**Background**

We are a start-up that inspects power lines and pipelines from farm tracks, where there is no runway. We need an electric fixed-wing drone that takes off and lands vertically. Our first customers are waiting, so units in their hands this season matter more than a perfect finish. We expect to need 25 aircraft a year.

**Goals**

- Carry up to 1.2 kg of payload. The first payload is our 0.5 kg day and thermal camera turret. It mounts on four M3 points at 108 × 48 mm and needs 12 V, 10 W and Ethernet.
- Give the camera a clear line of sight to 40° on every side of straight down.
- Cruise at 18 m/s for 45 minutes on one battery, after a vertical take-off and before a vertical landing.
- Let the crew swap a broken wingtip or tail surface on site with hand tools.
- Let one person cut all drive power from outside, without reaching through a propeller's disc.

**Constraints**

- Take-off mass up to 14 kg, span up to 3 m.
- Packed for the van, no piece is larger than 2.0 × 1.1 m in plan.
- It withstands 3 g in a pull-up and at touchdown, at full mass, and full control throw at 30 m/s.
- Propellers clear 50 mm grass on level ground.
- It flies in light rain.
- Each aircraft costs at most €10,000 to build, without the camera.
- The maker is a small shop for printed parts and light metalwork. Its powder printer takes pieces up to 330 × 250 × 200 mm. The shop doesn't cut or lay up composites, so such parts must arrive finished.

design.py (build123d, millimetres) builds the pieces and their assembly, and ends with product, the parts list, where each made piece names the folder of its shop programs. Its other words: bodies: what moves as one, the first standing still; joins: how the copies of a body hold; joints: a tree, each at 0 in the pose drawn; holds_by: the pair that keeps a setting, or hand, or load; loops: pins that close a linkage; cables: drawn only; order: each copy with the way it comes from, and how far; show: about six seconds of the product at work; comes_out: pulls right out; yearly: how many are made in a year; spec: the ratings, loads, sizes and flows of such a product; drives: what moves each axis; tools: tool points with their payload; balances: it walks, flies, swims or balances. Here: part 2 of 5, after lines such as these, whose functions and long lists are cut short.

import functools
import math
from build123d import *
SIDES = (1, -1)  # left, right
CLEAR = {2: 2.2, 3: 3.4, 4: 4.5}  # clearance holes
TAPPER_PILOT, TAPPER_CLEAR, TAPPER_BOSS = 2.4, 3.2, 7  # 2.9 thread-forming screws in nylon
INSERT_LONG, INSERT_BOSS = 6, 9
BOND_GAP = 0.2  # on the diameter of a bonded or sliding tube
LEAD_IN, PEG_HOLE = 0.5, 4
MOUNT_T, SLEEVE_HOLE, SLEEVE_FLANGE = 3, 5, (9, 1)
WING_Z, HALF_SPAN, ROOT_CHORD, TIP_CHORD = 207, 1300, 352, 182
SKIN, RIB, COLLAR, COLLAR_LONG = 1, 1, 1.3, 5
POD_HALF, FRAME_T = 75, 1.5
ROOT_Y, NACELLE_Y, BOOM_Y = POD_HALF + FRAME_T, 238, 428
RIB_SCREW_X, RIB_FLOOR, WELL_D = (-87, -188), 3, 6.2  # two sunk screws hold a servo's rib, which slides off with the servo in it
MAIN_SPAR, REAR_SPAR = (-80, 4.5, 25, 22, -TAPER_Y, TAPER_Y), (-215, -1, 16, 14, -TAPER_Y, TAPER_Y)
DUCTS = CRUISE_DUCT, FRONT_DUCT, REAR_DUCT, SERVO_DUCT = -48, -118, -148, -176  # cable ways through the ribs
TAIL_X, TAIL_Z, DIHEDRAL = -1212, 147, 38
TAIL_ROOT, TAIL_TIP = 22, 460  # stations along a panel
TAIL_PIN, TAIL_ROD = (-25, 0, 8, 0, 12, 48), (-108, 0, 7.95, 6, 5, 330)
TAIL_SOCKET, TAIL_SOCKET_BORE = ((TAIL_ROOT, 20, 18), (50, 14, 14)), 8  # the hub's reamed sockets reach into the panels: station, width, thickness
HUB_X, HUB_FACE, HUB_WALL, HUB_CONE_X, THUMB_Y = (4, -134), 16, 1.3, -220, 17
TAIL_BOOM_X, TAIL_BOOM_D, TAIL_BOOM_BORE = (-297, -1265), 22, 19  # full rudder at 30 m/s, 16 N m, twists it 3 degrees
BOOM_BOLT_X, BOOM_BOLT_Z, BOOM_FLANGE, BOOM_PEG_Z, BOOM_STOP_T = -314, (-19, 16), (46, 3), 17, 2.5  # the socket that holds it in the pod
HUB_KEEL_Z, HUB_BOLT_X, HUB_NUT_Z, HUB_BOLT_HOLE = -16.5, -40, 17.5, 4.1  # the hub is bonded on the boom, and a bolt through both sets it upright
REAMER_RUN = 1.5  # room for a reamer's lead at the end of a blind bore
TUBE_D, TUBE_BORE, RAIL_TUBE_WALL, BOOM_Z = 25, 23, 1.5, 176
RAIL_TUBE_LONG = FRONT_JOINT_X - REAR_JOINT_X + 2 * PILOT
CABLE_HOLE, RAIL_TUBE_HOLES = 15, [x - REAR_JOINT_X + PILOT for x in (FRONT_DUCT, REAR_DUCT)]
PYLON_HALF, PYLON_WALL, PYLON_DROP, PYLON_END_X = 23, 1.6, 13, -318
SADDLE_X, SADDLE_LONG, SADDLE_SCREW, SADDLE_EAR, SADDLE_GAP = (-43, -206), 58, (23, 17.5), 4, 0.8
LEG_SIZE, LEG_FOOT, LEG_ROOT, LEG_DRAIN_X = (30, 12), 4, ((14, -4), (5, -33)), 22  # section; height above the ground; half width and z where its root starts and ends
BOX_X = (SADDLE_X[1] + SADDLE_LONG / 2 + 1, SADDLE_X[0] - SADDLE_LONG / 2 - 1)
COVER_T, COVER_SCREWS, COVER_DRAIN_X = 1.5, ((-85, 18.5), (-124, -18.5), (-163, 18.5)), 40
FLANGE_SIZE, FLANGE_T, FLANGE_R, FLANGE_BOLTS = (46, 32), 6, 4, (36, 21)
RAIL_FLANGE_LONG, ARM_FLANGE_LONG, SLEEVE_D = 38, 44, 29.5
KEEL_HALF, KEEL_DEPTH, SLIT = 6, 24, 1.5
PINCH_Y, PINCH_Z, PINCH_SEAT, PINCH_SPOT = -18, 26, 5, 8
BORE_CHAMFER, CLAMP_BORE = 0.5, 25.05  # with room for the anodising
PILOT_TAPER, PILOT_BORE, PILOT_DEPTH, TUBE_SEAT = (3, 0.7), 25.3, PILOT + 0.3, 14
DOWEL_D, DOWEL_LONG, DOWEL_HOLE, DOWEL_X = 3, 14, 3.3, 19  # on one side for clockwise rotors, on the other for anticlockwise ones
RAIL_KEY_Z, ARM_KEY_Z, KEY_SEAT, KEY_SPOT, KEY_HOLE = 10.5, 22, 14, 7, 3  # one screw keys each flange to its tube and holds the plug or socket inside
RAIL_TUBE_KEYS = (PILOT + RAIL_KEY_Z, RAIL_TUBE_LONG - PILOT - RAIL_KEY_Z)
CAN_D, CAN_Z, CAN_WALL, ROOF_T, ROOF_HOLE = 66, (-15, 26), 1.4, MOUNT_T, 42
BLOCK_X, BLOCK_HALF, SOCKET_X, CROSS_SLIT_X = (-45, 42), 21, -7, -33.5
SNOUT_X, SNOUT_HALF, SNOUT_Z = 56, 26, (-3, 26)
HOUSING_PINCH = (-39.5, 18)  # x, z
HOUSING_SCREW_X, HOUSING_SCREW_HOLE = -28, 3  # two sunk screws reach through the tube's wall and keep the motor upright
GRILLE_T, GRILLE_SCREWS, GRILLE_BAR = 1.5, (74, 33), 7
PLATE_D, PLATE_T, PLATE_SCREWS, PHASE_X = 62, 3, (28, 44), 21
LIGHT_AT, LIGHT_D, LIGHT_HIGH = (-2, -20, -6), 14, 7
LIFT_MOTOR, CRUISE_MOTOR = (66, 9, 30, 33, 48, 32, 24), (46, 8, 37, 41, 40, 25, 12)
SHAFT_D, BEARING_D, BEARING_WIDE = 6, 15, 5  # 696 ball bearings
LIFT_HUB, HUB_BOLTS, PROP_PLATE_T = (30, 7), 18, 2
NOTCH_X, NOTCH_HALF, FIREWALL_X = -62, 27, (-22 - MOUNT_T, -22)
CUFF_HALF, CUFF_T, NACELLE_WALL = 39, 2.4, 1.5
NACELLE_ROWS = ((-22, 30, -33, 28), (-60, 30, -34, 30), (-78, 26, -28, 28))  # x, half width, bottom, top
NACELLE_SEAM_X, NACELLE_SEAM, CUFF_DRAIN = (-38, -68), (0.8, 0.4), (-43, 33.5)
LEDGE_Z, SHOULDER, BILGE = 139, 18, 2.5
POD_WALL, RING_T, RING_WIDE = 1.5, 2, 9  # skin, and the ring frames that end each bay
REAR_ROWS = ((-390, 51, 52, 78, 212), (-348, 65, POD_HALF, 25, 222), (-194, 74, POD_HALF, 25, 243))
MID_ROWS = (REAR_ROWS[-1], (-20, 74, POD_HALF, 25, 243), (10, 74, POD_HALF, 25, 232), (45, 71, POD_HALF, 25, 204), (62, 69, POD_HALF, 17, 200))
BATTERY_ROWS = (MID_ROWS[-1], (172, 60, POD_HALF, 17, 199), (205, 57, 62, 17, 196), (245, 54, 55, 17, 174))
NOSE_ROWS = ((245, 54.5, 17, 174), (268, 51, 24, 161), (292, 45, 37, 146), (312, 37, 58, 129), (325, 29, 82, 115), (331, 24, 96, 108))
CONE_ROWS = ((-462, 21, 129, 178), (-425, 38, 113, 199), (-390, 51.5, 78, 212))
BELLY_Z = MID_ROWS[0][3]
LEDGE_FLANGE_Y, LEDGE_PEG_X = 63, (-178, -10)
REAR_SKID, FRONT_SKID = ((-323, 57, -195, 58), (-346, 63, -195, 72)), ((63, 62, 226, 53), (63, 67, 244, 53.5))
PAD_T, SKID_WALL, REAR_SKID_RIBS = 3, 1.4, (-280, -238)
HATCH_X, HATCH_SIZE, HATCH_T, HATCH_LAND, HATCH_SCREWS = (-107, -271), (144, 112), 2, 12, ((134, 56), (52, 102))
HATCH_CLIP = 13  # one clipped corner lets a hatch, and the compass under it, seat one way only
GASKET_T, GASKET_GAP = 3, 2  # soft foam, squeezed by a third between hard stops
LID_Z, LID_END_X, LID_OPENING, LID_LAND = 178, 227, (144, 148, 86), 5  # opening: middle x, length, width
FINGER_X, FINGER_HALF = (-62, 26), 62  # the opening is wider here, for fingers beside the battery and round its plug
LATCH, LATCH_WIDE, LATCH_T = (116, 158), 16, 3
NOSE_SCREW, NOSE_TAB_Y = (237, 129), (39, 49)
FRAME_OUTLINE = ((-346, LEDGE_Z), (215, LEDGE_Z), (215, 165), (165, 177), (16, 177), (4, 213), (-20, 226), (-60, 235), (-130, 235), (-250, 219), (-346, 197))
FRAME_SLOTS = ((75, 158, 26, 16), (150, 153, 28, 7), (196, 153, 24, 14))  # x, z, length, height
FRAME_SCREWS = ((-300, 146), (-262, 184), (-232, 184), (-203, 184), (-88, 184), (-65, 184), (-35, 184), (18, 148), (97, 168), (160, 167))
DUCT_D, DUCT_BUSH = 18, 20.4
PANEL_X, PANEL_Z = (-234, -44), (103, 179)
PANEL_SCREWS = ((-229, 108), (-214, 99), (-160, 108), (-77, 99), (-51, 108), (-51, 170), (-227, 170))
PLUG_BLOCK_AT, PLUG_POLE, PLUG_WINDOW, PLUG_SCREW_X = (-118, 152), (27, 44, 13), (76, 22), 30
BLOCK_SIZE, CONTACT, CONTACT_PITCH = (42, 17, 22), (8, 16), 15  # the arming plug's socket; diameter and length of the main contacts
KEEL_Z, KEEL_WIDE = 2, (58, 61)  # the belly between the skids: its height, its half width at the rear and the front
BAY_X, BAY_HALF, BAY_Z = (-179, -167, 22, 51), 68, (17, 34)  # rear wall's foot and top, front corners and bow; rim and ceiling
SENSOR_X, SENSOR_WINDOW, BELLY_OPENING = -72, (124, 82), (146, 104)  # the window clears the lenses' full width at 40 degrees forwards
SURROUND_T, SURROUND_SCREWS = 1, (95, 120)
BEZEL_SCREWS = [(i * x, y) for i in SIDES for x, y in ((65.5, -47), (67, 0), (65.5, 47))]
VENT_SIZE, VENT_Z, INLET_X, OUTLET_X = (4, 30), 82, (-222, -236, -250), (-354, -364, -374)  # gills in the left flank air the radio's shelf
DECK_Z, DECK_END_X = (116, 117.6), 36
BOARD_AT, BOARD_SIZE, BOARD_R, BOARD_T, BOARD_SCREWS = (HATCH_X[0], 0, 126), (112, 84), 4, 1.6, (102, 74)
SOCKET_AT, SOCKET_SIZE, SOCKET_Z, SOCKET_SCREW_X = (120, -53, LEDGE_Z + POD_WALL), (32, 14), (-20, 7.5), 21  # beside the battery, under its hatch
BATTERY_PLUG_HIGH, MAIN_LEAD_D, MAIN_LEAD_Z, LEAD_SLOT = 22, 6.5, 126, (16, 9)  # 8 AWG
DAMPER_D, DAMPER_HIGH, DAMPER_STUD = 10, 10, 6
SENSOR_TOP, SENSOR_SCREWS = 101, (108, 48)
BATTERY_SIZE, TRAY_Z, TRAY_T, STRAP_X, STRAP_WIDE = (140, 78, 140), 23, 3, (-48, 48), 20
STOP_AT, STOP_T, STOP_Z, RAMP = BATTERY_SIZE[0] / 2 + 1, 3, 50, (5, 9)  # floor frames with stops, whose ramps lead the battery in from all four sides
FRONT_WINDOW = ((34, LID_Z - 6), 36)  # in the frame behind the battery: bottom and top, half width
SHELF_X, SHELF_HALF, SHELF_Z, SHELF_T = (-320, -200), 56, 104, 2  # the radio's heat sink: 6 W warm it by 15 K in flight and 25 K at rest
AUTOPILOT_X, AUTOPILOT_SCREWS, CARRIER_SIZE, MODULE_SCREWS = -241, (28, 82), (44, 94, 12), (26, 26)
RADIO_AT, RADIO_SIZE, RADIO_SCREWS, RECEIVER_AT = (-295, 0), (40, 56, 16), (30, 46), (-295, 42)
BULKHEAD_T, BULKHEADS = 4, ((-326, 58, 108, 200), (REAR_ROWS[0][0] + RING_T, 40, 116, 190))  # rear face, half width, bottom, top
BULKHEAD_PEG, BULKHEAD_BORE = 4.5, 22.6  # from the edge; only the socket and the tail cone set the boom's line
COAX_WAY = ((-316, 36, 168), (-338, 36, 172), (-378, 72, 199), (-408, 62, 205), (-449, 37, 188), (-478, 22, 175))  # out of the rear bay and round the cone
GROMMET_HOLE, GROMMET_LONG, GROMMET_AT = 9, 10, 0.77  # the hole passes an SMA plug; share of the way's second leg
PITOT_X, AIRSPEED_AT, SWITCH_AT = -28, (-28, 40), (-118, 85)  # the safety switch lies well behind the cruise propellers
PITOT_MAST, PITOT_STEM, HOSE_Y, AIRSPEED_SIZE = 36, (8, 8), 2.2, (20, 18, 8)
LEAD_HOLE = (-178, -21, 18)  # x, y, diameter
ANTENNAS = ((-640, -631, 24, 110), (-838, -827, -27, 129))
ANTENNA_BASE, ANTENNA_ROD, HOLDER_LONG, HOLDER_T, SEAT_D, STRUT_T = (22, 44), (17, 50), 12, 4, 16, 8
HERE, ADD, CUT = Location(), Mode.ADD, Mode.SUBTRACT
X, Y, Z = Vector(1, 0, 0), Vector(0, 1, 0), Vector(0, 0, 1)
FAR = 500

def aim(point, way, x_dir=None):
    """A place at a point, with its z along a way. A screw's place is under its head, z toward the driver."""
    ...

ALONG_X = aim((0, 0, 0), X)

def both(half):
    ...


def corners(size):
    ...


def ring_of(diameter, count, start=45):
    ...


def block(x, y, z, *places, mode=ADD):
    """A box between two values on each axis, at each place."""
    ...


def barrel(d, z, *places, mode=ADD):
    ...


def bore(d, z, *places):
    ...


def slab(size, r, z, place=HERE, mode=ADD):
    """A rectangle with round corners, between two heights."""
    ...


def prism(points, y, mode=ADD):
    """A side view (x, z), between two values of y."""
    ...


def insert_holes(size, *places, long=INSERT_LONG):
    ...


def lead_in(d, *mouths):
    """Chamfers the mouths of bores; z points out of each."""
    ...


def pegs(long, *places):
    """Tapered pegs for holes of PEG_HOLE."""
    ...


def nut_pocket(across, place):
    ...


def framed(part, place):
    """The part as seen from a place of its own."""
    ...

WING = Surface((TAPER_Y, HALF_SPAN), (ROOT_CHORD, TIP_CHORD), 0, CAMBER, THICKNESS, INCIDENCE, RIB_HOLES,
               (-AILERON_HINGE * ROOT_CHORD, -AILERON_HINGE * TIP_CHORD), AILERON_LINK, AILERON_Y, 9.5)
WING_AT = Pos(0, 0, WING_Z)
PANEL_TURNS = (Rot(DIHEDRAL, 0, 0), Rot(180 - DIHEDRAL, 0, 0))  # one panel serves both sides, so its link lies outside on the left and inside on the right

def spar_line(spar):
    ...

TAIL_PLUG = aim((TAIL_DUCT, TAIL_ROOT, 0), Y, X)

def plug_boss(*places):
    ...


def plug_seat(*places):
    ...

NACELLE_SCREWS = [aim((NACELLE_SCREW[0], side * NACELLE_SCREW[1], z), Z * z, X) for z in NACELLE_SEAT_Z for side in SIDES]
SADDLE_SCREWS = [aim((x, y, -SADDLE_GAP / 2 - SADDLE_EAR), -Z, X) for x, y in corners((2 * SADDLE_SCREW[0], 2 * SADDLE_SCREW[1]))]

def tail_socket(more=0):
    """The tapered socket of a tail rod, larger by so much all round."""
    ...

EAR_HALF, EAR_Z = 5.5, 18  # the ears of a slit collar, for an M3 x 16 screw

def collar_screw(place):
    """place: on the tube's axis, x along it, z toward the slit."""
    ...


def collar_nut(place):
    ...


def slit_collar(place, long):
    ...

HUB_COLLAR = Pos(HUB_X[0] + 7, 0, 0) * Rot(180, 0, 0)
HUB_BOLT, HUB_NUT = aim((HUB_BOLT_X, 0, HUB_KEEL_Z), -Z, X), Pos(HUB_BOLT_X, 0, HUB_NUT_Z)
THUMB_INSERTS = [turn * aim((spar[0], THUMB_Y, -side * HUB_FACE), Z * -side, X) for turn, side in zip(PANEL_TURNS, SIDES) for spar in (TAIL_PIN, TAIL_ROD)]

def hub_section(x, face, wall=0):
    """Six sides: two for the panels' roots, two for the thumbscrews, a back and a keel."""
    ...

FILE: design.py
def make_tail_hub():
    boom_end = TAIL_BOOM_X[1] - TAIL_X
    cone = [(HUB_X[1] + 0.5, 2, 11, 11), (-168, -2, 10, 11), (HUB_CONE_X, -15, 1.5, 1.5)]  # x, z, half width, half height

    def spike(wall):
        sections = []
        for x, z, wide, high in cone[:2] if wall else cone:
            with BuildSketch(Plane.YZ.offset(x + (3 * wall if x == cone[0][0] else 0))) as section, Locations((0, z)):
                RectangleRounded(2 * (wide - wall), 2 * (high - wall), 0.6 * (wide - wall))
            sections.append(section.sketch)
        return Solid.make_loft([s.wire() for s in sections], ruled=True)

    with BuildPart() as room:
        extrude(hub_section(HUB_X[1] + HUB_WALL, HUB_FACE, HUB_WALL), amount=boom_end - HUB_X[1] - 2 * HUB_WALL - 1, dir=X)
        add(spike(HUB_WALL))
        block(both(TAIL_SOCKET[0][1] / 2 + 1), both(40), both(40), Pos(TAIL_ROD[0], 0, 0), mode=CUT)
        barrel(6, (HUB_X[1] + 5, boom_end - 5), aim((0, 0, 15), X))  # a way out for the powder
        plug_boss(*[turn * TAIL_PLUG for turn in PANEL_TURNS])
    with BuildPart() as piece:
        loft([hub_section(HUB_X[0] - 4, HUB_FACE - 0.5), hub_section(TAIL_PIN[0] + 8, HUB_FACE), hub_section(HUB_X[1], HUB_FACE)], ruled=True)
        add(spike(0))
        add([tail_socket().moved(turn) for turn in PANEL_TURNS])
        add(room.part, mode=CUT)
        barrel(TAIL_BOOM_D + 4.6, (HUB_X[0] - 5, HUB_X[0] + 2), ALONG_X)
        slit_collar(HUB_COLLAR, HOLDER_LONG)
        block((HUB_X[0], HUB_X[0] + 1.2), both(20), (-30, 0), mode=CUT)
        bore(TAIL_BOOM_D, (HUB_X[0], 40), ALONG_X)
        bore(TAIL_BOOM_D + BOND_GAP, (boom_end, HUB_X[0] + 1.2), ALONG_X)
        bore(HUB_BOLT_HOLE + 0.1, (-45, 1), HUB_BOLT)
        nut_pocket(7, HUB_NUT)
        lead_in(TAIL_BOOM_D, HUB_COLLAR * aim((HOLDER_LONG / 2, 0, 0), X))
        bore(TAIL_BOOM_BORE - 2, (boom_end - 6, 0), ALONG_X)
        for spar, d, mouth in ((TAIL_PIN, TAIL_PIN[2] + BOND_GAP, TAIL_ROOT), (TAIL_ROD, TAIL_SOCKET_BORE, TAIL_SOCKET[1][0])):
            bore(d, (spar[4] - 0.3, mouth + 1), *[turn * spar_line(spar) for turn in PANEL_TURNS])
            lead_in(d, *[turn * spar_line(spar) * Pos(0, 0, mouth) for turn in PANEL_TURNS])
        bore(TAIL_SOCKET_BORE + 0.4, (TAIL_ROD[4] - 0.3, TAIL_ROD[4] + 2 * REAMER_RUN), *[turn * spar_line(TAIL_ROD) for turn in PANEL_TURNS])
        bore(5, (-INSERT_LONG - 0.5, 0), *THUMB_INSERTS)
        bore(CLEAR[4], (-HUB_FACE, 0), *THUMB_INSERTS)
        plug_seat(*[turn * TAIL_PLUG for turn in PANEL_TURNS])
    return piece.part


BOOM_SEAT_X, BOOM_STOP_X = BULKHEADS[0][0] + BULKHEAD_T, TAIL_BOOM_X[0] + BOOM_STOP_T
BOOM_BOLT, BOOM_INSERT = Pos(BOOM_BOLT_X, 0, BOOM_BOLT_Z[1]), aim((BOOM_BOLT_X, 0, BOOM_BOLT_Z[0]), -Z, X)
BOOM_CLAMP = Pos(BOOM_STOP_X - HOLDER_LONG / 2, EAR_Z, EAR_HALF)
BOOM_CLAMP_INSERT = BOOM_CLAMP * aim((0, 0, -EAR_HALF - INSERT_LONG - 2), -Z, X)


def make_boom_socket():
    """It stops the tail boom, sets it upright by a cross bolt and clamps it; both screws are reached through the rear hatch."""
    collar = (BOOM_STOP_X - HOLDER_LONG, BOOM_STOP_X)
    with BuildPart() as piece:
        barrel(BOOM_FLANGE[0], (BOOM_SEAT_X, BOOM_SEAT_X + BOOM_FLANGE[1]), ALONG_X)
        barrel(TAIL_BOOM_D + 6, (BOOM_SEAT_X, BOOM_STOP_X), ALONG_X)
        barrel(INSERT_BOSS + 2, BOOM_BOLT_Z, Pos(BOOM_BOLT_X, 0, 0))
        block(collar, (0, EAR_Z + 4.5), (BOOM_CLAMP_INSERT.position.Z, EAR_HALF))
        pegs(BULKHEAD_T - 0.5, *[aim((BOOM_SEAT_X, 0, z), -X) for z in both(BOOM_PEG_Z)])
        bore(TAIL_BOOM_D + BOND_GAP, (BOOM_SEAT_X, collar[0]), ALONG_X)
        bore(TAIL_BOOM_D, (collar[0], TAIL_BOOM_X[0]), ALONG_X)
        bore(TAIL_BOOM_BORE - 2, collar, ALONG_X)
        lead_in(TAIL_BOOM_D + BOND_GAP, aim((BOOM_SEAT_X, 0, 0), -X))
        block((collar[0] - 1, collar[0]), (0, FAR), both(FAR), mode=CUT)
        block(collar, (0, FAR), both(SLIT / 2), mode=CUT)
        bore(HUB_BOLT_HOLE, BOOM_BOLT_Z, Pos(BOOM_BOLT_X, 0, 0))
        bore(CLEAR[3], (-20, 0), BOOM_CLAMP)
        for size, place in ((4, BOOM_INSERT), (3, BOOM_CLAMP_INSERT)):
            bore(size + 1, (-INSERT_LONG, 0), place)
    return framed(piece.part, Pos(BOOM_SEAT_X, 0, 0))


def holder(ring_x, x, y, z):
    """A collar on the tail boom, with a strut and a shelf for an antenna's 1/4 inch stud."""
    drop, side = z - TAIL_Z, math.copysign(1, y)
    top = Pos(x - ring_x, y, drop)
    with BuildPart() as piece:
        with BuildSketch(Plane.YZ.offset(-HOLDER_LONG / 2)) as strut:
            Polygon((-side * 2, -9), (side * 12, 0), (y - side * 6, drop + HOLDER_T + 3), (y + side * 4, drop + HOLDER_T),
                    (y + side * 4, drop), (y - side * 15, drop), align=None)
        extrude(strut.sketch, amount=STRUT_T, dir=X)
        block((-HOLDER_LONG / 2 - top.position.X, 0), both(SEAT_D / 2), (0, HOLDER_T), top)
        barrel(SEAT_D, (0, HOLDER_T), top)
        bore(6.5, (0, HOLDER_T), top)
        slit_collar(HERE, HOLDER_LONG)
        bore(TAIL_BOOM_D, both(20), ALONG_X)
        lead_in(TAIL_BOOM_D, aim((HOLDER_LONG / 2, 0, 0), X))
    return piece.part


def make_long_antenna_holder():
    return holder(*ANTENNAS[0])


def make_short_antenna_holder():
    return holder(*ANTENNAS[1])


# ---------------------------------------------------------------- lift booms and nacelles


def make_rail_tube():
    r, inside, (taper, drop) = TUBE_D / 2, TUBE_D / 2 - RAIL_TUBE_WALL, PILOT_TAPER
    with BuildPart() as piece:
        with BuildSketch():
            Polygon((0, inside), (0, r - drop), (taper, r), (RAIL_TUBE_LONG - taper, r), (RAIL_TUBE_LONG, r - drop), (RAIL_TUBE_LONG, inside), align=None)
        revolve(axis=Axis.X)
        bore(KEY_HOLE, both(TUBE_D), *[aim((x, 0, 0), Y) for x in RAIL_TUBE_KEYS])
        bore(CABLE_HOLE, (0, TUBE_D), *[Pos(x, 0, 0) for x in RAIL_TUBE_HOLES])
    return piece.part


def saddle_cap(leg=False):
    with BuildPart() as piece:
        barrel(TUBE_D + 4, both(SADDLE_LONG / 2), ALONG_X)
        block(both(SADDLE_LONG / 2), both(4.5), (-TUBE_D / 2 - 2.4, 0))  # keel strip
        slab((SADDLE_LONG, 2 * PYLON_HALF - 2), 3, (-SADDLE_GAP / 2 - SADDLE_EAR, 0))
        if leg:
            (wide, top), (narrow, low) = LEG_ROOT
            slab(LEG_SIZE, LEG_SIZE[1] / 2 - 0.5, (LEG_FOOT - BOOM_Z, -5))
            with BuildSketch(Plane.YZ.offset(3 - LEG_SIZE[0] / 2)) as root:
                Polygon((-wide, top), (-narrow, low), (narrow, low), (wide, top), align=None)
            extrude(root.sketch, amount=LEG_SIZE[0] - 6, dir=X)
        block(both(FAR), both(FAR), (-SADDLE_GAP / 2, 30), mode=CUT)
        bore(TUBE_D, both(SADDLE_LONG), ALONG_X)
        bore(CLEAR[3], (-SADDLE_EAR, 0), *SADDLE_SCREWS)
        bore(4, (-20, 0), Pos(LEG_DRAIN_X if leg else 0, 0, 0))  # drain
    return piece.part


def make_saddle_cap():
    return saddle_cap()


def make_saddle_leg():
    """The front saddle cap, with a leg that keeps the aircraft from leaning onto a wingtip."""
    return saddle_cap(leg=True)


COVER_X = sum(BOX_X) / 2


def make_rail_cover():
    with BuildPart() as piece:
        slab((BOX_X[1] - BOX_X[0], 2 * PYLON_HALF), 2, (0, COVER_T))
        bore(TAPPER_CLEAR, (0, COVER_T), *[Pos(x - COVER_X, y, 0) for x, y in COVER_SCREWS])
        bore(3, (0, COVER_T), *[Pos(x, 0, 0) for x in both(COVER_DRAIN_X)])
    return piece.part


def flange_sleeve():
    """The sleeve round the tube, with the flanks of its keel tangent to it."""
    angle = math.atan2(-KEEL_DEPTH, KEEL_HALF) + math.acos(SLEEVE_D / 2 / math.hypot(KEEL_HALF, KEEL_DEPTH))
    x, y = SLEEVE_D / 2 * math.cos(angle), SLEEVE_D / 2 * math.sin(angle)
    with BuildSketch() as sleeve:
        with BuildLine():
            Polyline((-x, y), (-KEEL_HALF, -KEEL_DEPTH), (KEEL_HALF, -KEEL_DEPTH), (x, y))
            ThreePointArc((x, y), (0, SLEEVE_D / 2), (-x, y))
        make_face()
    return sleeve.sketch


def flange_plate():
    side = [(KEEL_HALF, -KEEL_DEPTH), (FLANGE_SIZE[0] / 2, 2 - FLANGE_SIZE[1] / 2), (FLANGE_SIZE[0] / 2, FLANGE_SIZE[1] / 2)]
    with BuildSketch() as plate:
        Polygon(*side, *[(-x, y) for x, y in reversed(side)], align=None)
        fillet(plate.vertices().filter_by(lambda v: abs(v.X) > KEEL_HALF + 1), FLANGE_R)
    return plate.sketch


PINCH_SCREW = aim((PINCH_SEAT, PINCH_Y, PINCH_Z), X)
RAIL_KEY, ARM_KEY = (aim((KEY_SEAT, 0, z), X) for z in (RAIL_KEY_Z, ARM_KEY_Z))
FLANGE_HOLES = [Pos(x, y, 0) for x, y in corners(FLANGE_BOLTS)]


def flange(long, bolt_hole, key, bores, dowel_holes):
    """Half a boom coupling: its joint face on z = 0, the slit keel toward -y. bores: diameter, from and to; dowel_holes: diameter and x."""
    with BuildPart() as piece:
        extrude(flange_sleeve(), amount=long, dir=Z)
        extrude(flange_plate(), amount=FLANGE_T, dir=Z)
        for d, *span in bores:
            bore(d, span)
        for d, x in dowel_holes:
            bore(d, (0, FLANGE_T), Pos(x, 0, 0))
        ends = piece.faces().sort_by(Axis.Z)
        chamfer([wire.edge() for wire in ends[0].inner_wires() + ends[-1].inner_wires() if wire.edge().radius > DOWEL_D / 2 + 0.01], BORE_CHAMFER)
        bore(bolt_hole, (0, FLANGE_T), *FLANGE_HOLES)
        bore(PINCH_SPOT, (0, 20), PINCH_SCREW)
        bore(CLEAR[4], (-PINCH_SEAT, 0), PINCH_SCREW)
        bore(4, (-25, 0), PINCH_SCREW)
        bore(KEY_SPOT, (0, 20), key)
        bore(KEY_HOLE, (-5, 0), key)
        block(both(SLIT / 2), (-KEEL_DEPTH - 1, 0), (0, long), mode=CUT)
    return piece.part


def make_rail_flange():
    """Its dowel is pressed into one of two holes, by the hand of the rotor that it takes."""
    return flange(RAIL_FLANGE_LONG, 4, RAIL_KEY, [(CLAMP_BORE, 0, RAIL_FLANGE_LONG)], [(DOWEL_D, x) for x in both(DOWEL_X)])


def arm_flange(dowel_x):
    """A shoulder parts the pilot's bore from the clamp, and stops the arm's tube."""
    bores = [(PILOT_BORE, 0, PILOT_DEPTH), (TUBE_BORE, PILOT_DEPTH, TUBE_SEAT), (CLAMP_BORE, TUBE_SEAT, ARM_FLANGE_LONG)]
    return flange(ARM_FLANGE_LONG, CLEAR[4], ARM_KEY, bores, [(DOWEL_HOLE, dowel_x)])


def make_arm_flange():
    return arm_flange(DOWEL_X)


def make_arm_flange_ccw():
    return arm_flange(-DOWEL_X)


GRILLE_SCREW_PLACES = [aim((x, y, CAN_Z[0] - GRILLE_T), -Z, X) for x, y in corners(GRILLE_SCREWS)]
PLATE_SCREW_PLACES = [aim((x, y, CAN_Z[1] - ROOF_T), -Z, X) for x, y in corners(PLATE_SCREWS)]
HOUSING_SCREWS = [aim((HOUSING_SCREW_X, side * (BLOCK_HALF - 2.4), 0), Y * side, X) for side in SIDES]
HOUSING_COLLAR = Pos(HOUSING_PINCH[0], 0, HOUSING_PINCH[1] - EAR_Z)


def housing_body(wall):
    low, high = CAN_Z[0] - bool(wall), CAN_Z[1] - (ROOF_T if wall else 0)
    with BuildPart() as body:
        barrel(CAN_D - 2 * wall, (low, high))
        block((0 if wall else BLOCK_X[0], BLOCK_X[1] - wall), both(BLOCK_HALF - wall), (low, high - 2))
        with BuildSketch(Plane.YZ) as snout, Locations((0, (SNOUT_Z[0] + wall + high - 0.5) / 2)):
            RectangleRounded(2 * (SNOUT_HALF - wall), high - 0.5 - SNOUT_Z[0] - wall, 5 - wall)
        extrude(snout.sketch, amount=SNOUT_X - wall)
        chamfer(body.faces().sort_by(Axis.X)[-1].edges(), 2.5 - wall)
    return body.part


def make_lift_housing():
    with BuildPart() as room:
        add(housing_body(CAN_WALL))
        bore(TUBE_D + 4, (BLOCK_X[0], SOCKET_X + 1.5), ALONG_X)
        block((BLOCK_X[0], SOCKET_X + 1.5), both(1), (0, 40), mode=CUT)
        bore(TAPPER_BOSS, (-13, 0), *GRILLE_SCREW_PLACES)
        bore(7, (0, 40), Pos(LIGHT_AT))
        bore(WELL_D + 2 * RIB, (-8, 8), *HOUSING_SCREWS)
    with BuildPart() as piece:
        add(housing_body(0))
        add(room.part, mode=CUT)
        bore(TUBE_D, (BLOCK_X[0], CROSS_SLIT_X), ALONG_X)
        bore(TUBE_D + BOND_GAP, (CROSS_SLIT_X - 1, SOCKET_X), ALONG_X)
        lead_in(TUBE_D, aim((BLOCK_X[0], 0, 0), -X))
        bore(TUBE_BORE - 1, (SOCKET_X, SOCKET_X + 2), ALONG_X)
        bore(ROOF_HOLE, (CAN_Z[1] - ROOF_T, CAN_Z[1]))
        slab((8, 17), 3.5, (CAN_Z[1] - ROOF_T - 1, CAN_Z[1]), Pos(PHASE_X, 0, 0), CUT)
        bore(SLEEVE_HOLE, (-ROOF_T, 0), *PLATE_SCREW_PLACES)
        bore(TAPPER_PILOT, (-11.5, 0), *GRILLE_SCREW_PLACES)
        # the upper half of the tube's mouth is a slit collar
        block((CROSS_SLIT_X - 1, CROSS_SLIT_X), both(30), (0, 40), mode=CUT)
        block((BLOCK_X[0], CROSS_SLIT_X), both(SLIT / 2), (0, 40), mode=CUT)
        bore(CLEAR[3], (-2 * EAR_HALF, 0), collar_screw(HOUSING_COLLAR))
        bore(6.2, (0, 20), collar_screw(HOUSING_COLLAR))
        nut_pocket(5.5, collar_nut(HOUSING_COLLAR))
        bore(TAPPER_PILOT, (-8, 0), *HOUSING_SCREWS)
        bore(WELL_D, (0, 8), *HOUSING_SCREWS)
    return piece.part


def make_grille():
    with BuildPart() as piece:
        with BuildSketch():
            Circle(CAN_D / 2)
            RectangleRounded(2 * BLOCK_X[1], 2 * BLOCK_HALF, 3)
            with BuildSketch(mode=Mode.PRIVATE) as vents:
                Circle(CAN_D / 2 - 2.5)
                Rectangle(CAN_D, 2 * GRILLE_BAR + 5, mode=CUT)
                fillet(vents.vertices(), 1.5)
            add(vents.sketch, mode=CUT)
            with GridLocations(22, 0, 3, 1):
                RectangleRounded(19, 2 * GRILLE_BAR, 1.5, mode=CUT)
            with GridLocations(*GRILLE_SCREWS, 2, 2):
                Circle(TAPPER_CLEAR / 2, mode=CUT)
        extrude(amount=GRILLE_T)
    return piece.part


def make_motor_plate():
    with BuildPart() as piece:
        barrel(PLATE_D, (0, PLATE_T))
        bore(16, (0, PLATE_T))
        bore(CLEAR[3], (0, PLATE_T), *ring_of(LIFT_MOTOR[5], 4))
        slab((7, 15), 3, (0, PLATE_T), Pos(PHASE_X, 0, 0), CUT)
        bore(3, (0, PLATE_T), *[Pos(x, y, 0) for x, y in corners(PLATE_SCREWS)])
    return piece.part


def make_propeller_plate():
    with BuildPart() as piece:
        barrel(LIFT_HUB[0] - 2, (0, PROP_PLATE_T))
        bore(SHAFT_D + 0.2, (0, PROP_PLATE_T))
        bore(CLEAR[3], (0, PROP_PLATE_T), *ring_of(HUB_BOLTS, 2, 0))
    return piece.part


CRUISE_MOUNT = aim((FIREWALL_X[1], 0, 0), X, Y)
CRUISE_SCREWS = [CRUISE_MOUNT * place * Pos(0, 0, FIREWALL_X[0] - FIREWALL_X[1]) * Rot(180, 0, 0) for place in ring_of(CRUISE_MOTOR[5], 4)]


def nacelle_body(wall):
    wires = []
    for k, (x, half, z0, z1) in enumerate(NACELLE_ROWS):
        inset = (FIREWALL_X[0] - x, 0, wall)[k] if wall else 0
        with BuildSketch(Plane.YZ.offset(x + inset)) as section, Locations((0, (z0 + z1) / 2)):
            RectangleRounded(2 * (half - wall), z1 - z0 - 2 * wall, half - 8 - wall)
        wires.append(section.sketch.wire())
    return Solid.make_loft(wires, ruled=True)


def make_nacelle():
    """A cuff round the leading edge, with a barrel and a firewall."""
    with BuildPart() as wing:
        add(WING.body(-2 * CUFF_HALF, 2 * CUFF_HALF, -0.1))
        block((FIREWALL_X[0], 9), both(NOTCH_HALF - 0.2), both(40), mode=CUT)
    with BuildPart() as cowl:
        add(nacelle_body(0))
        block(both(NACELLE_SEAM[0] / 2), both(FAR), both(FAR), *[Pos(x, 0, 0) for x in NACELLE_SEAM_X], mode=CUT)
        add(nacelle_body(NACELLE_SEAM[1]))
    with BuildPart() as piece:
        add(WING.body(-CUFF_HALF, CUFF_HALF, -CUFF_T))
        block((-FAR, NACELLE_ROWS[-1][0] + 0.5), both(FAR), both(40), mode=CUT)
        add(cowl.part)
        barrel(TAPPER_BOSS, (-5, 0), *NACELLE_SCREWS)
        add(nacelle_body(NACELLE_WALL), mode=CUT)
        add(wing.part, mode=CUT)
        block((FIREWALL_X[1], 9), both(NOTCH_HALF - 0.2), both(40), mode=CUT)
        bore(TAPPER_CLEAR, (-6, 0), *NACELLE_SCREWS)
        bore(4, (-30, 0), *[Pos(CUFF_DRAIN[0], y, 0) for y in both(CUFF_DRAIN[1])])
        bore(SLEEVE_HOLE, (-4, 0), *CRUISE_SCREWS)
        bore(13, both(4), CRUISE_MOUNT)
        slab((15, 6), 2.5, both(4), CRUISE_MOUNT * Pos(0, -16, 0), CUT)  # phase leads
        slab((16, 5), 2, both(4), CRUISE_MOUNT * Pos(0, -27, 0), CUT)  # cooling air in
        slab((20, 4), 1.5, both(4), aim((NACELLE_ROWS[-1][0], 0, -23), X, Y), CUT)  # and out
    return piece.part


# ---------------------------------------------------------------- pod


def on_rows(rows, x):
    """The row at x, between the given ones."""
    a, b = next((a, b) for a, b in zip(rows, rows[1:]) if x <= b[0] or b is rows[-1])
    return tuple(p + (q - p) * (x - a[0]) / (b[0] - a[0]) for p, q in zip(a, b))


def inset(rows, wall, start, end):
    """The rows of the room inside, which ends so far short of the first and last row."""
    out = []
    for k, row in enumerate(rows):
        row = on_rows(rows, row[0] + (start if k == 0 else -end if k == len(rows) - 1 else 0))
        near = [(a, b) for a, b in zip(rows, rows[1:]) if a[0] <= row[0] <= b[0]]
        thick = [wall * max(math.hypot(1, (b[i] - a[i]) / (b[0] - a[0])) for a, b in near) for i in range(1, len(row))]
        out.append((row[0], *(v + (t if i == len(row) - 3 else -t) for i, (v, t) in enumerate(zip(row[1:], thick)))))
    return out


def pod_body(rows, wall=0, ends=(RING_T, RING_T), ruled=True):
    wires = []
    for x, *halves, z0, z1 in inset(rows, wall, *ends) if wall else rows:
        side = [(halves[0], z0), *([(halves[0], LEDGE_Z + wall), (halves[1], LEDGE_Z + wall)] if len(halves) > 1 else []), (halves[-1], z1)]
        with BuildSketch(Plane.YZ.offset(x)) as section:
            Polygon(*side, *[(-y, z) for y, z in reversed(side)], align=None)
            fillet(section.vertices().group_by(Axis.Y)[-1], min(SHOULDER - wall, 0.5 * (z1 - z0), 0.7 * halves[-1]))
            fillet(section.vertices().group_by(Axis.Y)[0], BILGE - wall / 2)
        wires.append(section.sketch.wire())
    return Solid.make_loft(wires, ruled=ruled)


def ring_window(row, z=None, half=None):
    """The opening in the ring frame that ends a bay."""
    z, half = z or (row[-2] + RING_WIDE, row[-1] - RING_WIDE), half or row[1] - RING_WIDE
    slab((2 * half, z[1] - z[0]), 13, both(RING_T + 0.1), aim((row[0], 0, sum(z) / 2), X, Y), CUT)


def ring_pegs(row, way):
    """Two pegs locate a bay on its neighbour: way is where they point, or 0 for their holes."""
    places = [aim((row[0], side * (row[1] - 5.5), 100), X * (way or 1)) for side in SIDES]
    if way:
        pegs(4, *places)
    else:
        bore(PEG_HOLE, both(RING_T + 2.5), *places)


def through_side(x, z, side, y=ROOT_Y):
    return aim((x, side * y, z), Y * side, X)


def hatch_place(x):
    ahead = Vector(2, 0, on_rows(REAR_ROWS + MID_ROWS[1:], x + 1)[-1] - on_rows(REAR_ROWS + MID_ROWS[1:], x - 1)[-1])
    return aim((x, 0, on_rows(REAR_ROWS + MID_ROWS[1:], x)[-1]), ahead.cross(Y), ahead)


HATCHES = [hatch_place(x) for x in HATCH_X]
HATCH_DEPTH = HATCH_T + GASKET_GAP
HATCH_OPENING = [size - 2 * HATCH_LAND for size in HATCH_SIZE]
HATCH_HOLES = [Pos(x, y, 0) for size in HATCH_SCREWS for x, y in corners(size)]
FRAME_SCREW_PLACES = [through_side(x, z, side) for side in SIDES for x, z in FRAME_SCREWS]
PANEL_SCREW_PLACES = [through_side(x, z, -1, ROOT_Y + FRAME_T) for x, z in PANEL_SCREWS]
LATCH_INSERTS = [through_side(*LATCH, side, POD_HALF) for side in SIDES]
NOSE_SCREWS = [through_side(*NOSE_SCREW, side, BATTERY_ROWS[-1][1]) for side in SIDES]
SURROUND_SCREW_PLACES = [aim((SENSOR_X + x, y, BAY_Z[1] - SURROUND_T), -Z, X) for x, y in corners(SURROUND_SCREWS)]
BOARD_SCREW_PLACES = [Pos(BOARD_AT) * Pos(x, y, BOARD_T) for x, y in corners(BOARD_SCREWS)]
DAMPER_INSERTS = [aim((SENSOR_X + x, y, SENSOR_TOP + DAMPER_HIGH), -Z, X) for x, y in corners(SENSOR_SCREWS)]
SOCKET_PLACE = Pos(SOCKET_AT)
SOCKET_HOLES = [Pos(x, 0, 0) for x in both(SOCKET_SCREW_X)]

PLUG_BLOCK_PLACE = through_side(*PLUG_BLOCK_AT, -1, ROOT_Y + FRAME_T)
SWITCH_PLACE = through_side(*SWITCH_AT, 1, MID_ROWS[0][1])
GROMMETS = [aim(inner + (outer - inner) * GROMMET_AT, outer - inner) for inner, outer in ([Vector(x, side * y, z) for x, y, z in COAX_WAY[1:3]] for side in SIDES)]
PITOT_PLACE = Pos(PITOT_X, 0, MID_ROWS[0][-1])


def within(rows, places):
    return [place for place in places if rows[0][0] < place.position.X < rows[-1][0]]


def duct(x, y=0):
    """A point on a cable way through the wing."""
    return WING.mid(abs(y), x) + Vector(0, y - abs(y), WING_Z)


def hatch_plan(more, z, place=HERE, mode=ADD):
    """A hatch's outline with its clipped corner, larger by so much all round."""
    (x, y), clip = (size / 2 + more for size in HATCH_SIZE), HATCH_CLIP + 0.6 * more
    with BuildSketch(Plane(place).offset(z[0])) as outline:
        RectangleRounded(2 * x, 2 * y, 10 + more)
        Polygon((x + 1, y - clip - 1), (x + 1, y + 1), (x - clip - 1, y + 1), align=None, mode=CUT)
    extrude(outline.sketch, amount=z[1] - z[0], mode=mode)


def lead_slot():
    """The main leads' way from the battery's socket into the mid bay."""
    slab(LEAD_SLOT, 4, (BATTERY_ROWS[0][0] - RING_T - 1, SOCKET_AT[0]), aim((0, SOCKET_AT[1], MAIN_LEAD_Z), X, Y), CUT)


def wall_bosses(rows, hatch=None, spar=None):
    """Leaves standing in a bay's room what screws, its hatch and its spar need."""
    bore(TAPPER_BOSS, (-11.5, 0), *within(rows, FRAME_SCREW_PLACES))
    if hatch:
        slab([size + 3 for size in HATCH_SIZE], 11, (-HATCH_DEPTH - POD_WALL, 1), hatch, CUT)
        bore(INSERT_BOSS, (-HATCH_DEPTH - INSERT_LONG - 3, 0), *[hatch * hole for hole in HATCH_HOLES])
        bore(spar[2] + 6, (-14, 0), *[through_side(spar[0], WING_Z + spar[1], side) for side in SIDES])


def wall_holes(rows, hatch=None, spar=None):
    if hatch:
        for place in within(rows, PANEL_SCREW_PLACES):
            low = place.position.Z < LEDGE_Z
            depth = place.position.Y + (on_rows(rows, place.position.X)[1] if low else POD_HALF)
            barrel(TAPPER_BOSS, (min(-11.5, depth - 3), -FRAME_T if low else depth), place)
        bore(TAPPER_PILOT, (-10.3, 0), *within(rows, PANEL_SCREW_PLACES))
        hatch_plan(0.3, (-HATCH_DEPTH, 1), hatch, CUT)
        slab(HATCH_OPENING, 3, (-HATCH_DEPTH - 12, 0), hatch, CUT)
        insert_holes(3, *[hatch * Pos(0, 0, -HATCH_DEPTH) * hole for hole in HATCH_HOLES])
        bore(spar[2] + BOND_GAP, both(FAR), WING_AT * spar_line(spar))
    bore(TAPPER_PILOT, (-10.3, 0), *within(rows, FRAME_SCREW_PLACES))


def keel(wall=0):
    """The chamfered belly of the mid bay."""
    wires = []
    for x, half, *_, z0, _ in inset(MID_ROWS, wall, RING_T, RING_T) if wall else MID_ROWS:
        foot = KEEL_WIDE[0] + (KEEL_WIDE[1] - KEEL_WIDE[0]) * (x - MID_ROWS[0][0]) / (MID_ROWS[-1][0] - MID_ROWS[0][0]) - wall
        side = [(foot, KEEL_Z + wall), (half - 1.5, z0 + 0.5), (half - 1.5, z0 + 3)]
        wires.append(Wire.make_polygon([(x, y, z) for y, z in (*side, *[(-y, z) for y, z in reversed(side)])]))
    return Solid.make_loft(wires, ruled=True)


def bay_plan(z, rear, more):
    """The outline of the sensor bay, larger by so much all round."""
    front, half = BAY_X[2] + more, BAY_HALF + more
    with BuildSketch(Plane.XY.offset(z)) as plan:
        with BuildLine():
            Polyline((front, half), (rear - more, half), (rear - more, -half), (front, -half))
            ThreePointArc((front, -half), (BAY_X[3] + more, 0), (front, half))
        make_face()
    return plan.sketch


def sensor_bay(wall=0):
    """The recess in the belly, open to both sides below its rim."""
    with BuildPart() as bay:
        extrude(bay_plan(0, BAY_X[0], wall), amount=BAY_Z[1] + wall)
        block((BAY_X[0] - wall, BAY_X[2] + wall), both(FAR), (0, BAY_Z[0] + wall))
        prism([(BAY_X[0] - wall - 1, -1), (BAY_X[1] - wall, BAY_Z[1] + wall), (-FAR, BAY_Z[1] + wall)], both(FAR), CUT)
    return bay.part


@functools.cache
def middle_of_pod():
    rows, deck = MID_ROWS, Pos(0, 0, DECK_Z[0])
    with BuildPart() as room:
        add(pod_body(rows, POD_WALL))
        add(keel(POD_WALL))
        add(sensor_bay(POD_WALL), mode=CUT)
        wall_bosses(rows, HATCHES[0], MAIN_SPAR)
        bore(TAPPER_BOSS, (-12, 0), *SURROUND_SCREW_PLACES)
        with BuildSketch(Plane(deck)) as plate:  # the deck between the sensor and the power board
            with Locations(((rows[0][0] + DECK_END_X) / 2, 0)):
                Rectangle(DECK_END_X - rows[0][0], FAR)
            with Locations((BOARD_AT[0] - 41, 0), (BOARD_AT[0] + 35, 0)):
                RectangleRounded(30, 56, 8, mode=CUT)
            with Locations((BOARD_AT[0], 0)), GridLocations(0, 108, 1, 2):
                RectangleRounded(80, 22, 8, mode=CUT)
            with Locations((16, 0)), GridLocations(0, 80, 1, 2):
                RectangleRounded(24, 40, 8, mode=CUT)
            with Locations(LEAD_HOLE[:2]):
                Circle(LEAD_HOLE[2] / 2, mode=CUT)
        extrude(plate.sketch, amount=DECK_Z[1] - DECK_Z[0], mode=CUT)
        bore(TAPPER_BOSS, (DECK_Z[0] - BOARD_AT[2] - BOARD_T - 1, -BOARD_T), *BOARD_SCREW_PLACES)
        bore(INSERT_BOSS + 1, (-INSERT_LONG - 3, 0), *DAMPER_INSERTS)
        bore(PITOT_STEM[0] + 4, (-PITOT_STEM[1], 0), PITOT_PLACE)
        for side in SIDES:  # flanges for the bond along the ledge
            block(both(FAR), (side * LEDGE_FLANGE_Y, side * FAR), (LEDGE_Z - POD_WALL, LEDGE_Z + POD_WALL), mode=CUT)
    with BuildPart() as piece:
        add(pod_body(rows))
        add(keel())
        add(sensor_bay(), mode=CUT)
        add(room.part, mode=CUT)
        ring_window(rows[0])
        ring_window(rows[-1], *FRONT_WINDOW)
        ring_pegs(rows[0], -1)
        ring_pegs(rows[-1], 1)
        wall_holes(rows, HATCHES[0], MAIN_SPAR)
        barrel(DUCT_BUSH, (-FRAME_T - 0.5, 0), *[through_side(x, duct(x).Z, side) for x in DUCTS for side in SIDES])  # they line the side frames' holes
        bore(DUCT_D, both(FAR), *[aim(duct(x), Y) for x in DUCTS])
        slab(BELLY_OPENING, 8, (0, BAY_Z[1] + 3), Pos(SENSOR_X, 0, 0), CUT)
        slab(PLUG_WINDOW, 4, (-8, 0), PLUG_BLOCK_PLACE, CUT)
        bore(TAPPER_PILOT, (-10.5, 0), *SURROUND_SCREW_PLACES, *BOARD_SCREW_PLACES)
        insert_holes(3, *DAMPER_INSERTS)
        lead_slot()
        bore(12.2, both(4), SWITCH_PLACE)
        bore(PITOT_STEM[0] + BOND_GAP, (-PITOT_STEM[1] - 1, 1), PITOT_PLACE)
    return piece.part


def above_ledge(mode):
    # the middle of the pod is printed in two, parted along the side frames' lower edge
    block(both(FAR), both(FAR), (LEDGE_Z, FAR), mode=mode)


LEDGE_PEGS = [Pos(x, side * (LEDGE_FLANGE_Y + 4), LEDGE_Z) for x, side in zip(LEDGE_PEG_X, SIDES)]


def make_mid_bay():
    with BuildPart() as piece:
        add(middle_of_pod())
        above_ledge(CUT)
        pegs(3, *LEDGE_PEGS)
    return framed(piece.part, Pos(MID_ROWS[0][0], 0, 0))


def make_wing_deck():
    with BuildPart() as piece:
        add(middle_of_pod())
        above_ledge(Mode.INTERSECT)
        bore(PEG_HOLE, (0, 4), *LEDGE_PEGS)
    return framed(piece.part, Pos(MID_ROWS[0][0], 0, LEDGE_Z))


def vents(stations, slant):
    """Gills in the left flank, turned forward by an angle."""
    for x in stations:
        slab(VENT_SIZE, 1.5, both(10), through_side(x, VENT_Z, 1, on_rows(REAR_ROWS, x)[1]) * Rot(0, slant, 0), CUT)


def make_rear_bay():
    rows, (x, half, z0, z1) = REAR_ROWS, BULKHEADS[0]
    with BuildPart() as room:
        add(pod_body(rows, POD_WALL))
        wall_bosses(rows, HATCHES[1], REAR_SPAR)
        bore(GROMMET_HOLE + 3, (-GROMMET_LONG, 8), *GROMMETS)
        # the wall is thicker round the inlet, to give its gills depth
        block((INLET_X[-1] - 12, INLET_X[0] + 6), (on_rows(REAR_ROWS, INLET_X[1])[1] - 4, FAR), [VENT_Z + z for z in both(VENT_SIZE[1] / 2 + 2)], mode=CUT)
        for side in SIDES:  # ledges for the shelf
            block((x, SHELF_X[1]), (side * (SHELF_HALF - 8), side * FAR), (SHELF_Z - 1.6, SHELF_Z), mode=CUT)
        with BuildSketch(Plane.YZ.offset(x)) as frame, Locations((0, (z0 + z1) / 2)):
            Rectangle(FAR, z1 - z0 + 12)
            RectangleRounded(2 * half - 16, z1 - z0 - 16, 8, mode=CUT)
        extrude(frame.sketch, amount=-RING_T, mode=CUT)
    with BuildPart() as piece:
        add(pod_body(rows))
        add(room.part, mode=CUT)
        ring_window(rows[0], (BULKHEADS[1][2] + 8, BULKHEADS[1][3] - 8), BULKHEADS[1][1] - 8)
        ring_window(rows[-1])
        ring_pegs(rows[0], 0)
        ring_pegs(rows[-1], 0)
        wall_holes(rows, HATCHES[1], REAR_SPAR)
        bore(GROMMET_HOLE, (-GROMMET_LONG, 8), *GROMMETS)
        pegs(BULKHEAD_T - 0.5, *[aim((face, y, TAIL_Z), X) for face, wide, *_ in BULKHEADS for y in both(wide - BULKHEAD_PEG)])
        vents(INLET_X, 50)
        vents(OUTLET_X, -20)
    return framed(piece.part, Pos(rows[-1][0], 0, 0))


def make_tail_cone():
    rows, boom = CONE_ROWS, aim((0, 0, TAIL_Z), X)
    with BuildPart() as room:
        add(pod_body(rows, POD_WALL))
        bore(TAIL_BOOM_D + 5, (rows[0][0], rows[0][0] + 24), boom)
    with BuildPart() as piece:
        add(pod_body(rows))
        add(room.part, mode=CUT)
        ring_window(rows[-1], (BULKHEADS[1][2] + 8, BULKHEADS[1][3] - 8), BULKHEADS[1][1] - 8)
        ring_pegs(REAR_ROWS[0], 1)
        bore(TAIL_BOOM_D + BOND_GAP, (rows[0][0], rows[0][0] + 25), boom)
        lead_in(TAIL_BOOM_D + BOND_GAP, aim((rows[0][0], 0, TAIL_Z), -X))
    return framed(piece.part, Pos(rows[-1][0], 0, 0))


LID_PLACE = Pos(LID_OPENING[0], 0, LID_Z)


def lid_plan(more, z, place=HERE, mode=ADD, front=LID_OPENING[1] / 2):
    """The battery's opening, larger by so much all round: its corners guide the battery, its middle takes the fingers."""
    end, half, wide, (x0, x1) = -LID_OPENING[1] / 2 - more, LID_OPENING[2] / 2 + more, FINGER_HALF + more, FINGER_X
    side = [(end, half), (x0 - more, half), (x0 - more, wide), (x1 + more, wide), (x1 + more, half), (front + more, half)]
    with BuildSketch(Plane(place).offset(z[0])) as outline:
        Polygon(*[(x, -y) for x, y in side], *reversed(side), align=None)
        fillet(outline.vertices().filter_by(lambda v: v.X in (side[2][0], side[3][0]) and abs(v.Y) == wide), 10 + more)
    extrude(outline.sketch, amount=z[1] - z[0], mode=mode)


def battery_stops():
    """Leaves standing a floor frame at each end of the battery, with an end stop and two side stops."""
    half, foot = BATTERY_SIZE[1] / 2 + 1, STOP_Z - RAMP[1]
    for way in SIDES:
        end = Pos(LID_OPENING[0], 0, 0) * Rot(0, 0, 90 - 90 * way)
        block((STOP_AT - 7, STOP_AT), both(FAR), (0, TRAY_Z), end, mode=CUT)
        stop = ((0, 0), (STOP_T, 0), (STOP_T, foot), (STOP_T + RAMP[0], STOP_Z), (RAMP[0], STOP_Z), (0, foot))
        prism([(LID_OPENING[0] + way * (STOP_AT + x), z) for x, z in stop], both(FAR), CUT)
        with BuildSketch(Plane(end * aim((STOP_AT - STOP_T, 0, 0), X, Y))) as guides:
            Polygon((half, 0), (FAR, 0), (FAR, STOP_Z), (half + RAMP[0], STOP_Z), (half, foot), align=None)
            mirror(about=Plane.YZ)
        extrude(guides.sketch, amount=STOP_T, mode=CUT)


def socket_bracket():
    """Leaves standing a shelf for the battery's socket, on two gussets down the wall."""
    long, edge, deep = SOCKET_SCREW_X + 6, SOCKET_SIZE[1] / 2 + 2.5, 9
    block(both(long), (-FAR, edge), (-deep, 0), SOCKET_PLACE, mode=CUT)
    for x in (-long, long - STOP_T):
        with BuildSketch(Plane(SOCKET_PLACE * aim((x, 0, 0), X, Y))) as gusset:
            Polygon((-2 * edge, 0), (-2 * edge, 3 * SOCKET_Z[0]), (edge, SOCKET_Z[0] - 2), (edge, 0), align=None)
        extrude(gusset.sketch, amount=STOP_T, mode=CUT)


def make_battery_bay():
    rows = BATTERY_ROWS
    with BuildPart() as room:
        add(pod_body(rows, POD_WALL))
        block((0, LID_END_X + POD_WALL), both(FAR), (LID_Z - POD_WALL, FAR), mode=CUT)
        wall_bosses(rows)
        bore(INSERT_BOSS + 1, (-14, 0), *LATCH_INSERTS)
        bore(10, (NOSE_TAB_Y[1] + 0.2 - rows[-1][1], 5), *NOSE_SCREWS)
        block(both(3), both(FAR), (0, TRAY_Z), Pos(LID_OPENING[0], 0, 0), mode=CUT)
        battery_stops()
        socket_bracket()
    with BuildPart() as piece:
        add(pod_body(rows))
        add(room.part, mode=CUT)
        block((0, LID_END_X), both(FAR), (LID_Z, FAR), mode=CUT)
        lid_plan(0, (-5, 1), LID_PLACE, CUT)
        slab([size + 0.4 for size in SOCKET_SIZE], 2, (SOCKET_Z[0], 1), SOCKET_PLACE, CUT)
        bore(TAPPER_PILOT, (-8, 0), *[SOCKET_PLACE * hole for hole in SOCKET_HOLES])
        lead_slot()
        ring_window(rows[0], *FRONT_WINDOW)
        ring_window(rows[-1], half=NOSE_TAB_Y[1] + 0.3)
        ring_pegs(rows[0], 0)
        wall_holes(rows)
        bore(5, (-12.5, 0), *LATCH_INSERTS)
        bore(TAPPER_CLEAR, (-6, 0), *NOSE_SCREWS)
        bore(6.4, (0, 3), *NOSE_SCREWS)
    return framed(piece.part, Pos(rows[0][0], 0, 0))


def make_battery_hatch():
    """Its skirt stands on the bay and sets the gasket's squeeze."""
    rows, low = BATTERY_ROWS, LID_Z + GASKET_GAP
    with BuildPart() as room:
        add(pod_body(rows, POD_WALL))
        block(both(FAR), both(FAR), (low, low + POD_WALL), mode=CUT)
        block((LID_END_X - 16, FAR), both(FAR), (low, FAR), mode=CUT)
    with BuildPart() as piece:
        add(pod_body(rows))
        block((rows[0][0] + 0.4, LID_END_X - 0.4), both(FAR), (LID_Z, FAR), mode=Mode.INTERSECT)
        for side in SIDES:  # latch tabs reach down over the side frames
            at, outer = through_side(*LATCH, side, ROOT_Y + 0.2), (0, LATCH_T)
            block((LATCH[0] - LATCH_WIDE / 2, LATCH[0] + LATCH_WIDE / 2), (side * (POD_HALF - 7), side * (ROOT_Y + 0.2 + LATCH_T)), (LID_Z, LID_Z + 13))
            block(both(LATCH_WIDE / 2), (0, -side * (LID_Z + 1 - LATCH[1])), outer, at)
            barrel(LATCH_WIDE, outer, at)
            bore(CLEAR[4], outer, at)
        add(room.part, mode=CUT)
        lid_plan(0, (0, GASKET_GAP + POD_WALL + 0.1), LID_PLACE, CUT, front=LID_OPENING[1] / 2 - 11)
    return framed(piece.part, LID_PLACE)


def make_nose():
    rows = NOSE_ROWS
    with BuildPart() as piece:
        add(pod_body(rows, ruled=False))
        add(pod_body(rows[:-1], POD_WALL, (RING_T, 1), ruled=False), mode=CUT)
        ring_window(rows[0], half=NOSE_TAB_Y[0])
        for side in SIDES:
            block((NOSE_SCREW[0] - 6, rows[0][0]), [side * y for y in NOSE_TAB_Y], (NOSE_SCREW[1] - 7, NOSE_SCREW[1] + 7))
            block((NOSE_SCREW[0], rows[0][0]), [side * y for y in (NOSE_TAB_Y[0] + 3, NOSE_TAB_Y[1])], (42, 56))  # pilots
        bore(TAPPER_PILOT, (-16, 0), *NOSE_SCREWS)
    return framed(piece.part, Pos(rows[0][0], 0, 0))


def make_hatch():
    with BuildPart() as piece:
        hatch_plan(0, (-HATCH_T, 0))
        slab([size - 1 for size in HATCH_OPENING], 3, (-HATCH_T - 4, -HATCH_T))
        slab([size - 3.4 for size in HATCH_OPENING], 2, (-HATCH_T - 4, -HATCH_T + 0.6), mode=CUT)
        barrel(5.6, (-HATCH_DEPTH, 0), *HATCH_HOLES)
        bore(CLEAR[3], (-HATCH_DEPTH, 0), *HATCH_HOLES)
    return piece.part


def make_hatch_gasket():
    with BuildPart() as piece:
        hatch_plan(0, (0, GASKET_T))
        slab(HATCH_OPENING, 3, (0, GASKET_T), mode=CUT)
        bore(6, (0, GASKET_T), *HATCH_HOLES)
    return piece.part


def make_battery_gasket():
    with BuildPart() as piece:
        lid_plan(LID_LAND, (0, GASKET_T))
        lid_plan(0, (0, GASKET_T), mode=CUT)
    return piece.part


def make_side_frame():
    """Flat, with x and y as the aircraft's x and z."""
    with BuildPart() as piece:
        with BuildSketch() as outline:
            Polygon(*FRAME_OUTLINE, align=None)
            fillet(outline.vertices(), 4)
            for x, z, long, high in FRAME_SLOTS:
                with Locations((x, z)):
                    RectangleRounded(long, high, 3, mode=CUT)
            with Locations(PLUG_BLOCK_AT):
                RectangleRounded(*PLUG_WINDOW, 4, mode=CUT)
            with Locations((-192, 159), (-268, 163)):
                RectangleRounded(44, 22, 6, mode=CUT)
            holes = [(spar[2] + 0.4, [(spar[0], WING_Z + spar[1])]) for spar in (MAIN_SPAR, REAR_SPAR)]
            holes += [(DUCT_BUSH + 0.4, [(x, duct(x).Z) for x in DUCTS]), (CLEAR[4], [LATCH])]
            holes += [(TAPPER_CLEAR, [*FRAME_SCREWS, *[at for at in PANEL_SCREWS if at[1] > LEDGE_Z]])]
            for d, points in holes:
                with Locations(*points):
                    Circle(d / 2, mode=CUT)
        extrude(amount=FRAME_T)
    return piece.part


def make_side_panel():
    with BuildPart() as piece:
        with BuildSketch():
            with Locations((sum(PANEL_X) / 2, sum(PANEL_Z) / 2)):
                RectangleRounded(PANEL_X[1] - PANEL_X[0], PANEL_Z[1] - PANEL_Z[0], 5)
            with Locations(*[(x, z + 3) for x, z in PANEL_SCREWS if z < PANEL_Z[0]]):
                SlotCenterToCenter(6, 11, rotation=90)
            with Locations(*PANEL_SCREWS):
                Circle(TAPPER_CLEAR / 2, mode=CUT)
            with Locations(PLUG_BLOCK_AT):
                RectangleRounded(2 * CONTACT_PITCH + 4, BLOCK_SIZE[1] - 2, 3, mode=CUT)
                with GridLocations(2 * PLUG_SCREW_X, 0, 2, 1):
                    Circle(CLEAR[3] / 2, mode=CUT)
        extrude(amount=FRAME_T)
    return piece.part


def make_sensor_surround():
    """The ceiling of the sensor bay."""
    with BuildPart() as piece:
        extrude(bay_plan(0, BAY_X[1], -1).moved(Pos(-SENSOR_X, 0, 0)), amount=SURROUND_T)
        slab(SENSOR_WINDOW, 2, (0, SURROUND_T), mode=CUT)
        bore(TAPPER_CLEAR, (0, SURROUND_T), *[Pos(x, y, 0) for x, y in corners(SURROUND_SCREWS)])
        bore(2.4, (0, SURROUND_T), *[Pos(x, y, 0) for x, y in BEZEL_SCREWS])
    return piece.part


def make_sensor_bezel():
    bosses = [Pos(x, y, 0) for x, y in BEZEL_SCREWS]
    with BuildPart() as piece:
        slab([size + 17 for size in SENSOR_WINDOW], 3, (0, 1.2))
        slab([size + 2 for size in SENSOR_WINDOW], 3, (0, 16))
        barrel(5.5, (0, 7.5), *bosses)
        slab([size - 1 for size in SENSOR_WINDOW], 1.5, (0, 16), mode=CUT)
        bore(1.8, (0, 7.5), *bosses)
    return piece.part


def footprint(x0, half0, x1, half1, z, wall=0):
    with BuildSketch(Plane.XY.offset(z)) as outline:
        Polygon((x0 + wall, wall - half0), (x1 - wall, wall - half1), (x1 - wall, half1 - wall), (x0 + wall, half0 - wall), align=None)
        fillet(outline.vertices(), 2.5)
    return outline.sketch


def skid(levels, top, rib_x):
    """A tray under the belly, with a rim to bond and two cross ribs."""
    between = lambda z: [a + (b - a) * (z - PAD_T) / (top - PAD_T) for a, b in zip(*levels)]
    with BuildPart() as room:
        loft([footprint(*between(z), z, 1.6 * SKID_WALL) for z in (PAD_T + SKID_WALL, top - SKID_WALL)], ruled=True)
        extrude(footprint(*levels[1], top, 14), amount=-2 * SKID_WALL)
        block(both(0.6), both(FAR), (0, FAR), *[Pos(x, 0, 0) for x in rib_x], mode=CUT)
    with BuildPart() as piece:
        loft([footprint(*levels[0], PAD_T), footprint(*levels[1], top)], ruled=True)
        add(room.part, mode=CUT)
    return framed(piece.part, Pos(levels[0][0], 0, 0))


def make_rear_skid():
    return skid(REAR_SKID, BELLY_Z, REAR_SKID_RIBS)


def make_front_skid():
    return skid(FRONT_SKID, BATTERY_ROWS[0][3], (LID_OPENING[0], LID_OPENING[0] + STOP_AT - 2))  # ribs under the battery's floor frames


def pad(x0, half0, x1, half1):
    with BuildPart() as piece:
        extrude(footprint(0, half0, x1 - x0, half1, 0, 1), amount=PAD_T)
    return piece.part


def make_rear_pad():
    return pad(*REAR_SKID[0])


def make_front_pad():
    return pad(*FRONT_SKID[0])


def make_battery_tray():
    with BuildPart() as piece:
        with BuildSketch():
            RectangleRounded(*BATTERY_SIZE[:2], 4)
            with GridLocations(66, 34, 2, 2):
                SlotOverall(48, 18, mode=CUT)
        extrude(amount=TRAY_T)
    return piece.part


SHELF_MIDDLE = sum(SHELF_X) / 2


def make_avionics_shelf():
    with BuildPart() as piece:
        with BuildSketch():
            RectangleRounded(SHELF_X[1] - SHELF_X[0], 2 * SHELF_HALF, 4)
            with Locations((AUTOPILOT_X - SHELF_MIDDLE, 0)):
                RectangleRounded(46, 40, 10, mode=CUT)
                with GridLocations(*AUTOPILOT_SCREWS, 2, 2):
                    Circle(CLEAR[3] / 2, mode=CUT)
            with Locations((RADIO_AT[0] - SHELF_MIDDLE, 0)), GridLocations(*RADIO_SCREWS, 2, 2):
                Circle(CLEAR[3] / 2, mode=CUT)
        extrude(amount=SHELF_T)
    return piece.part
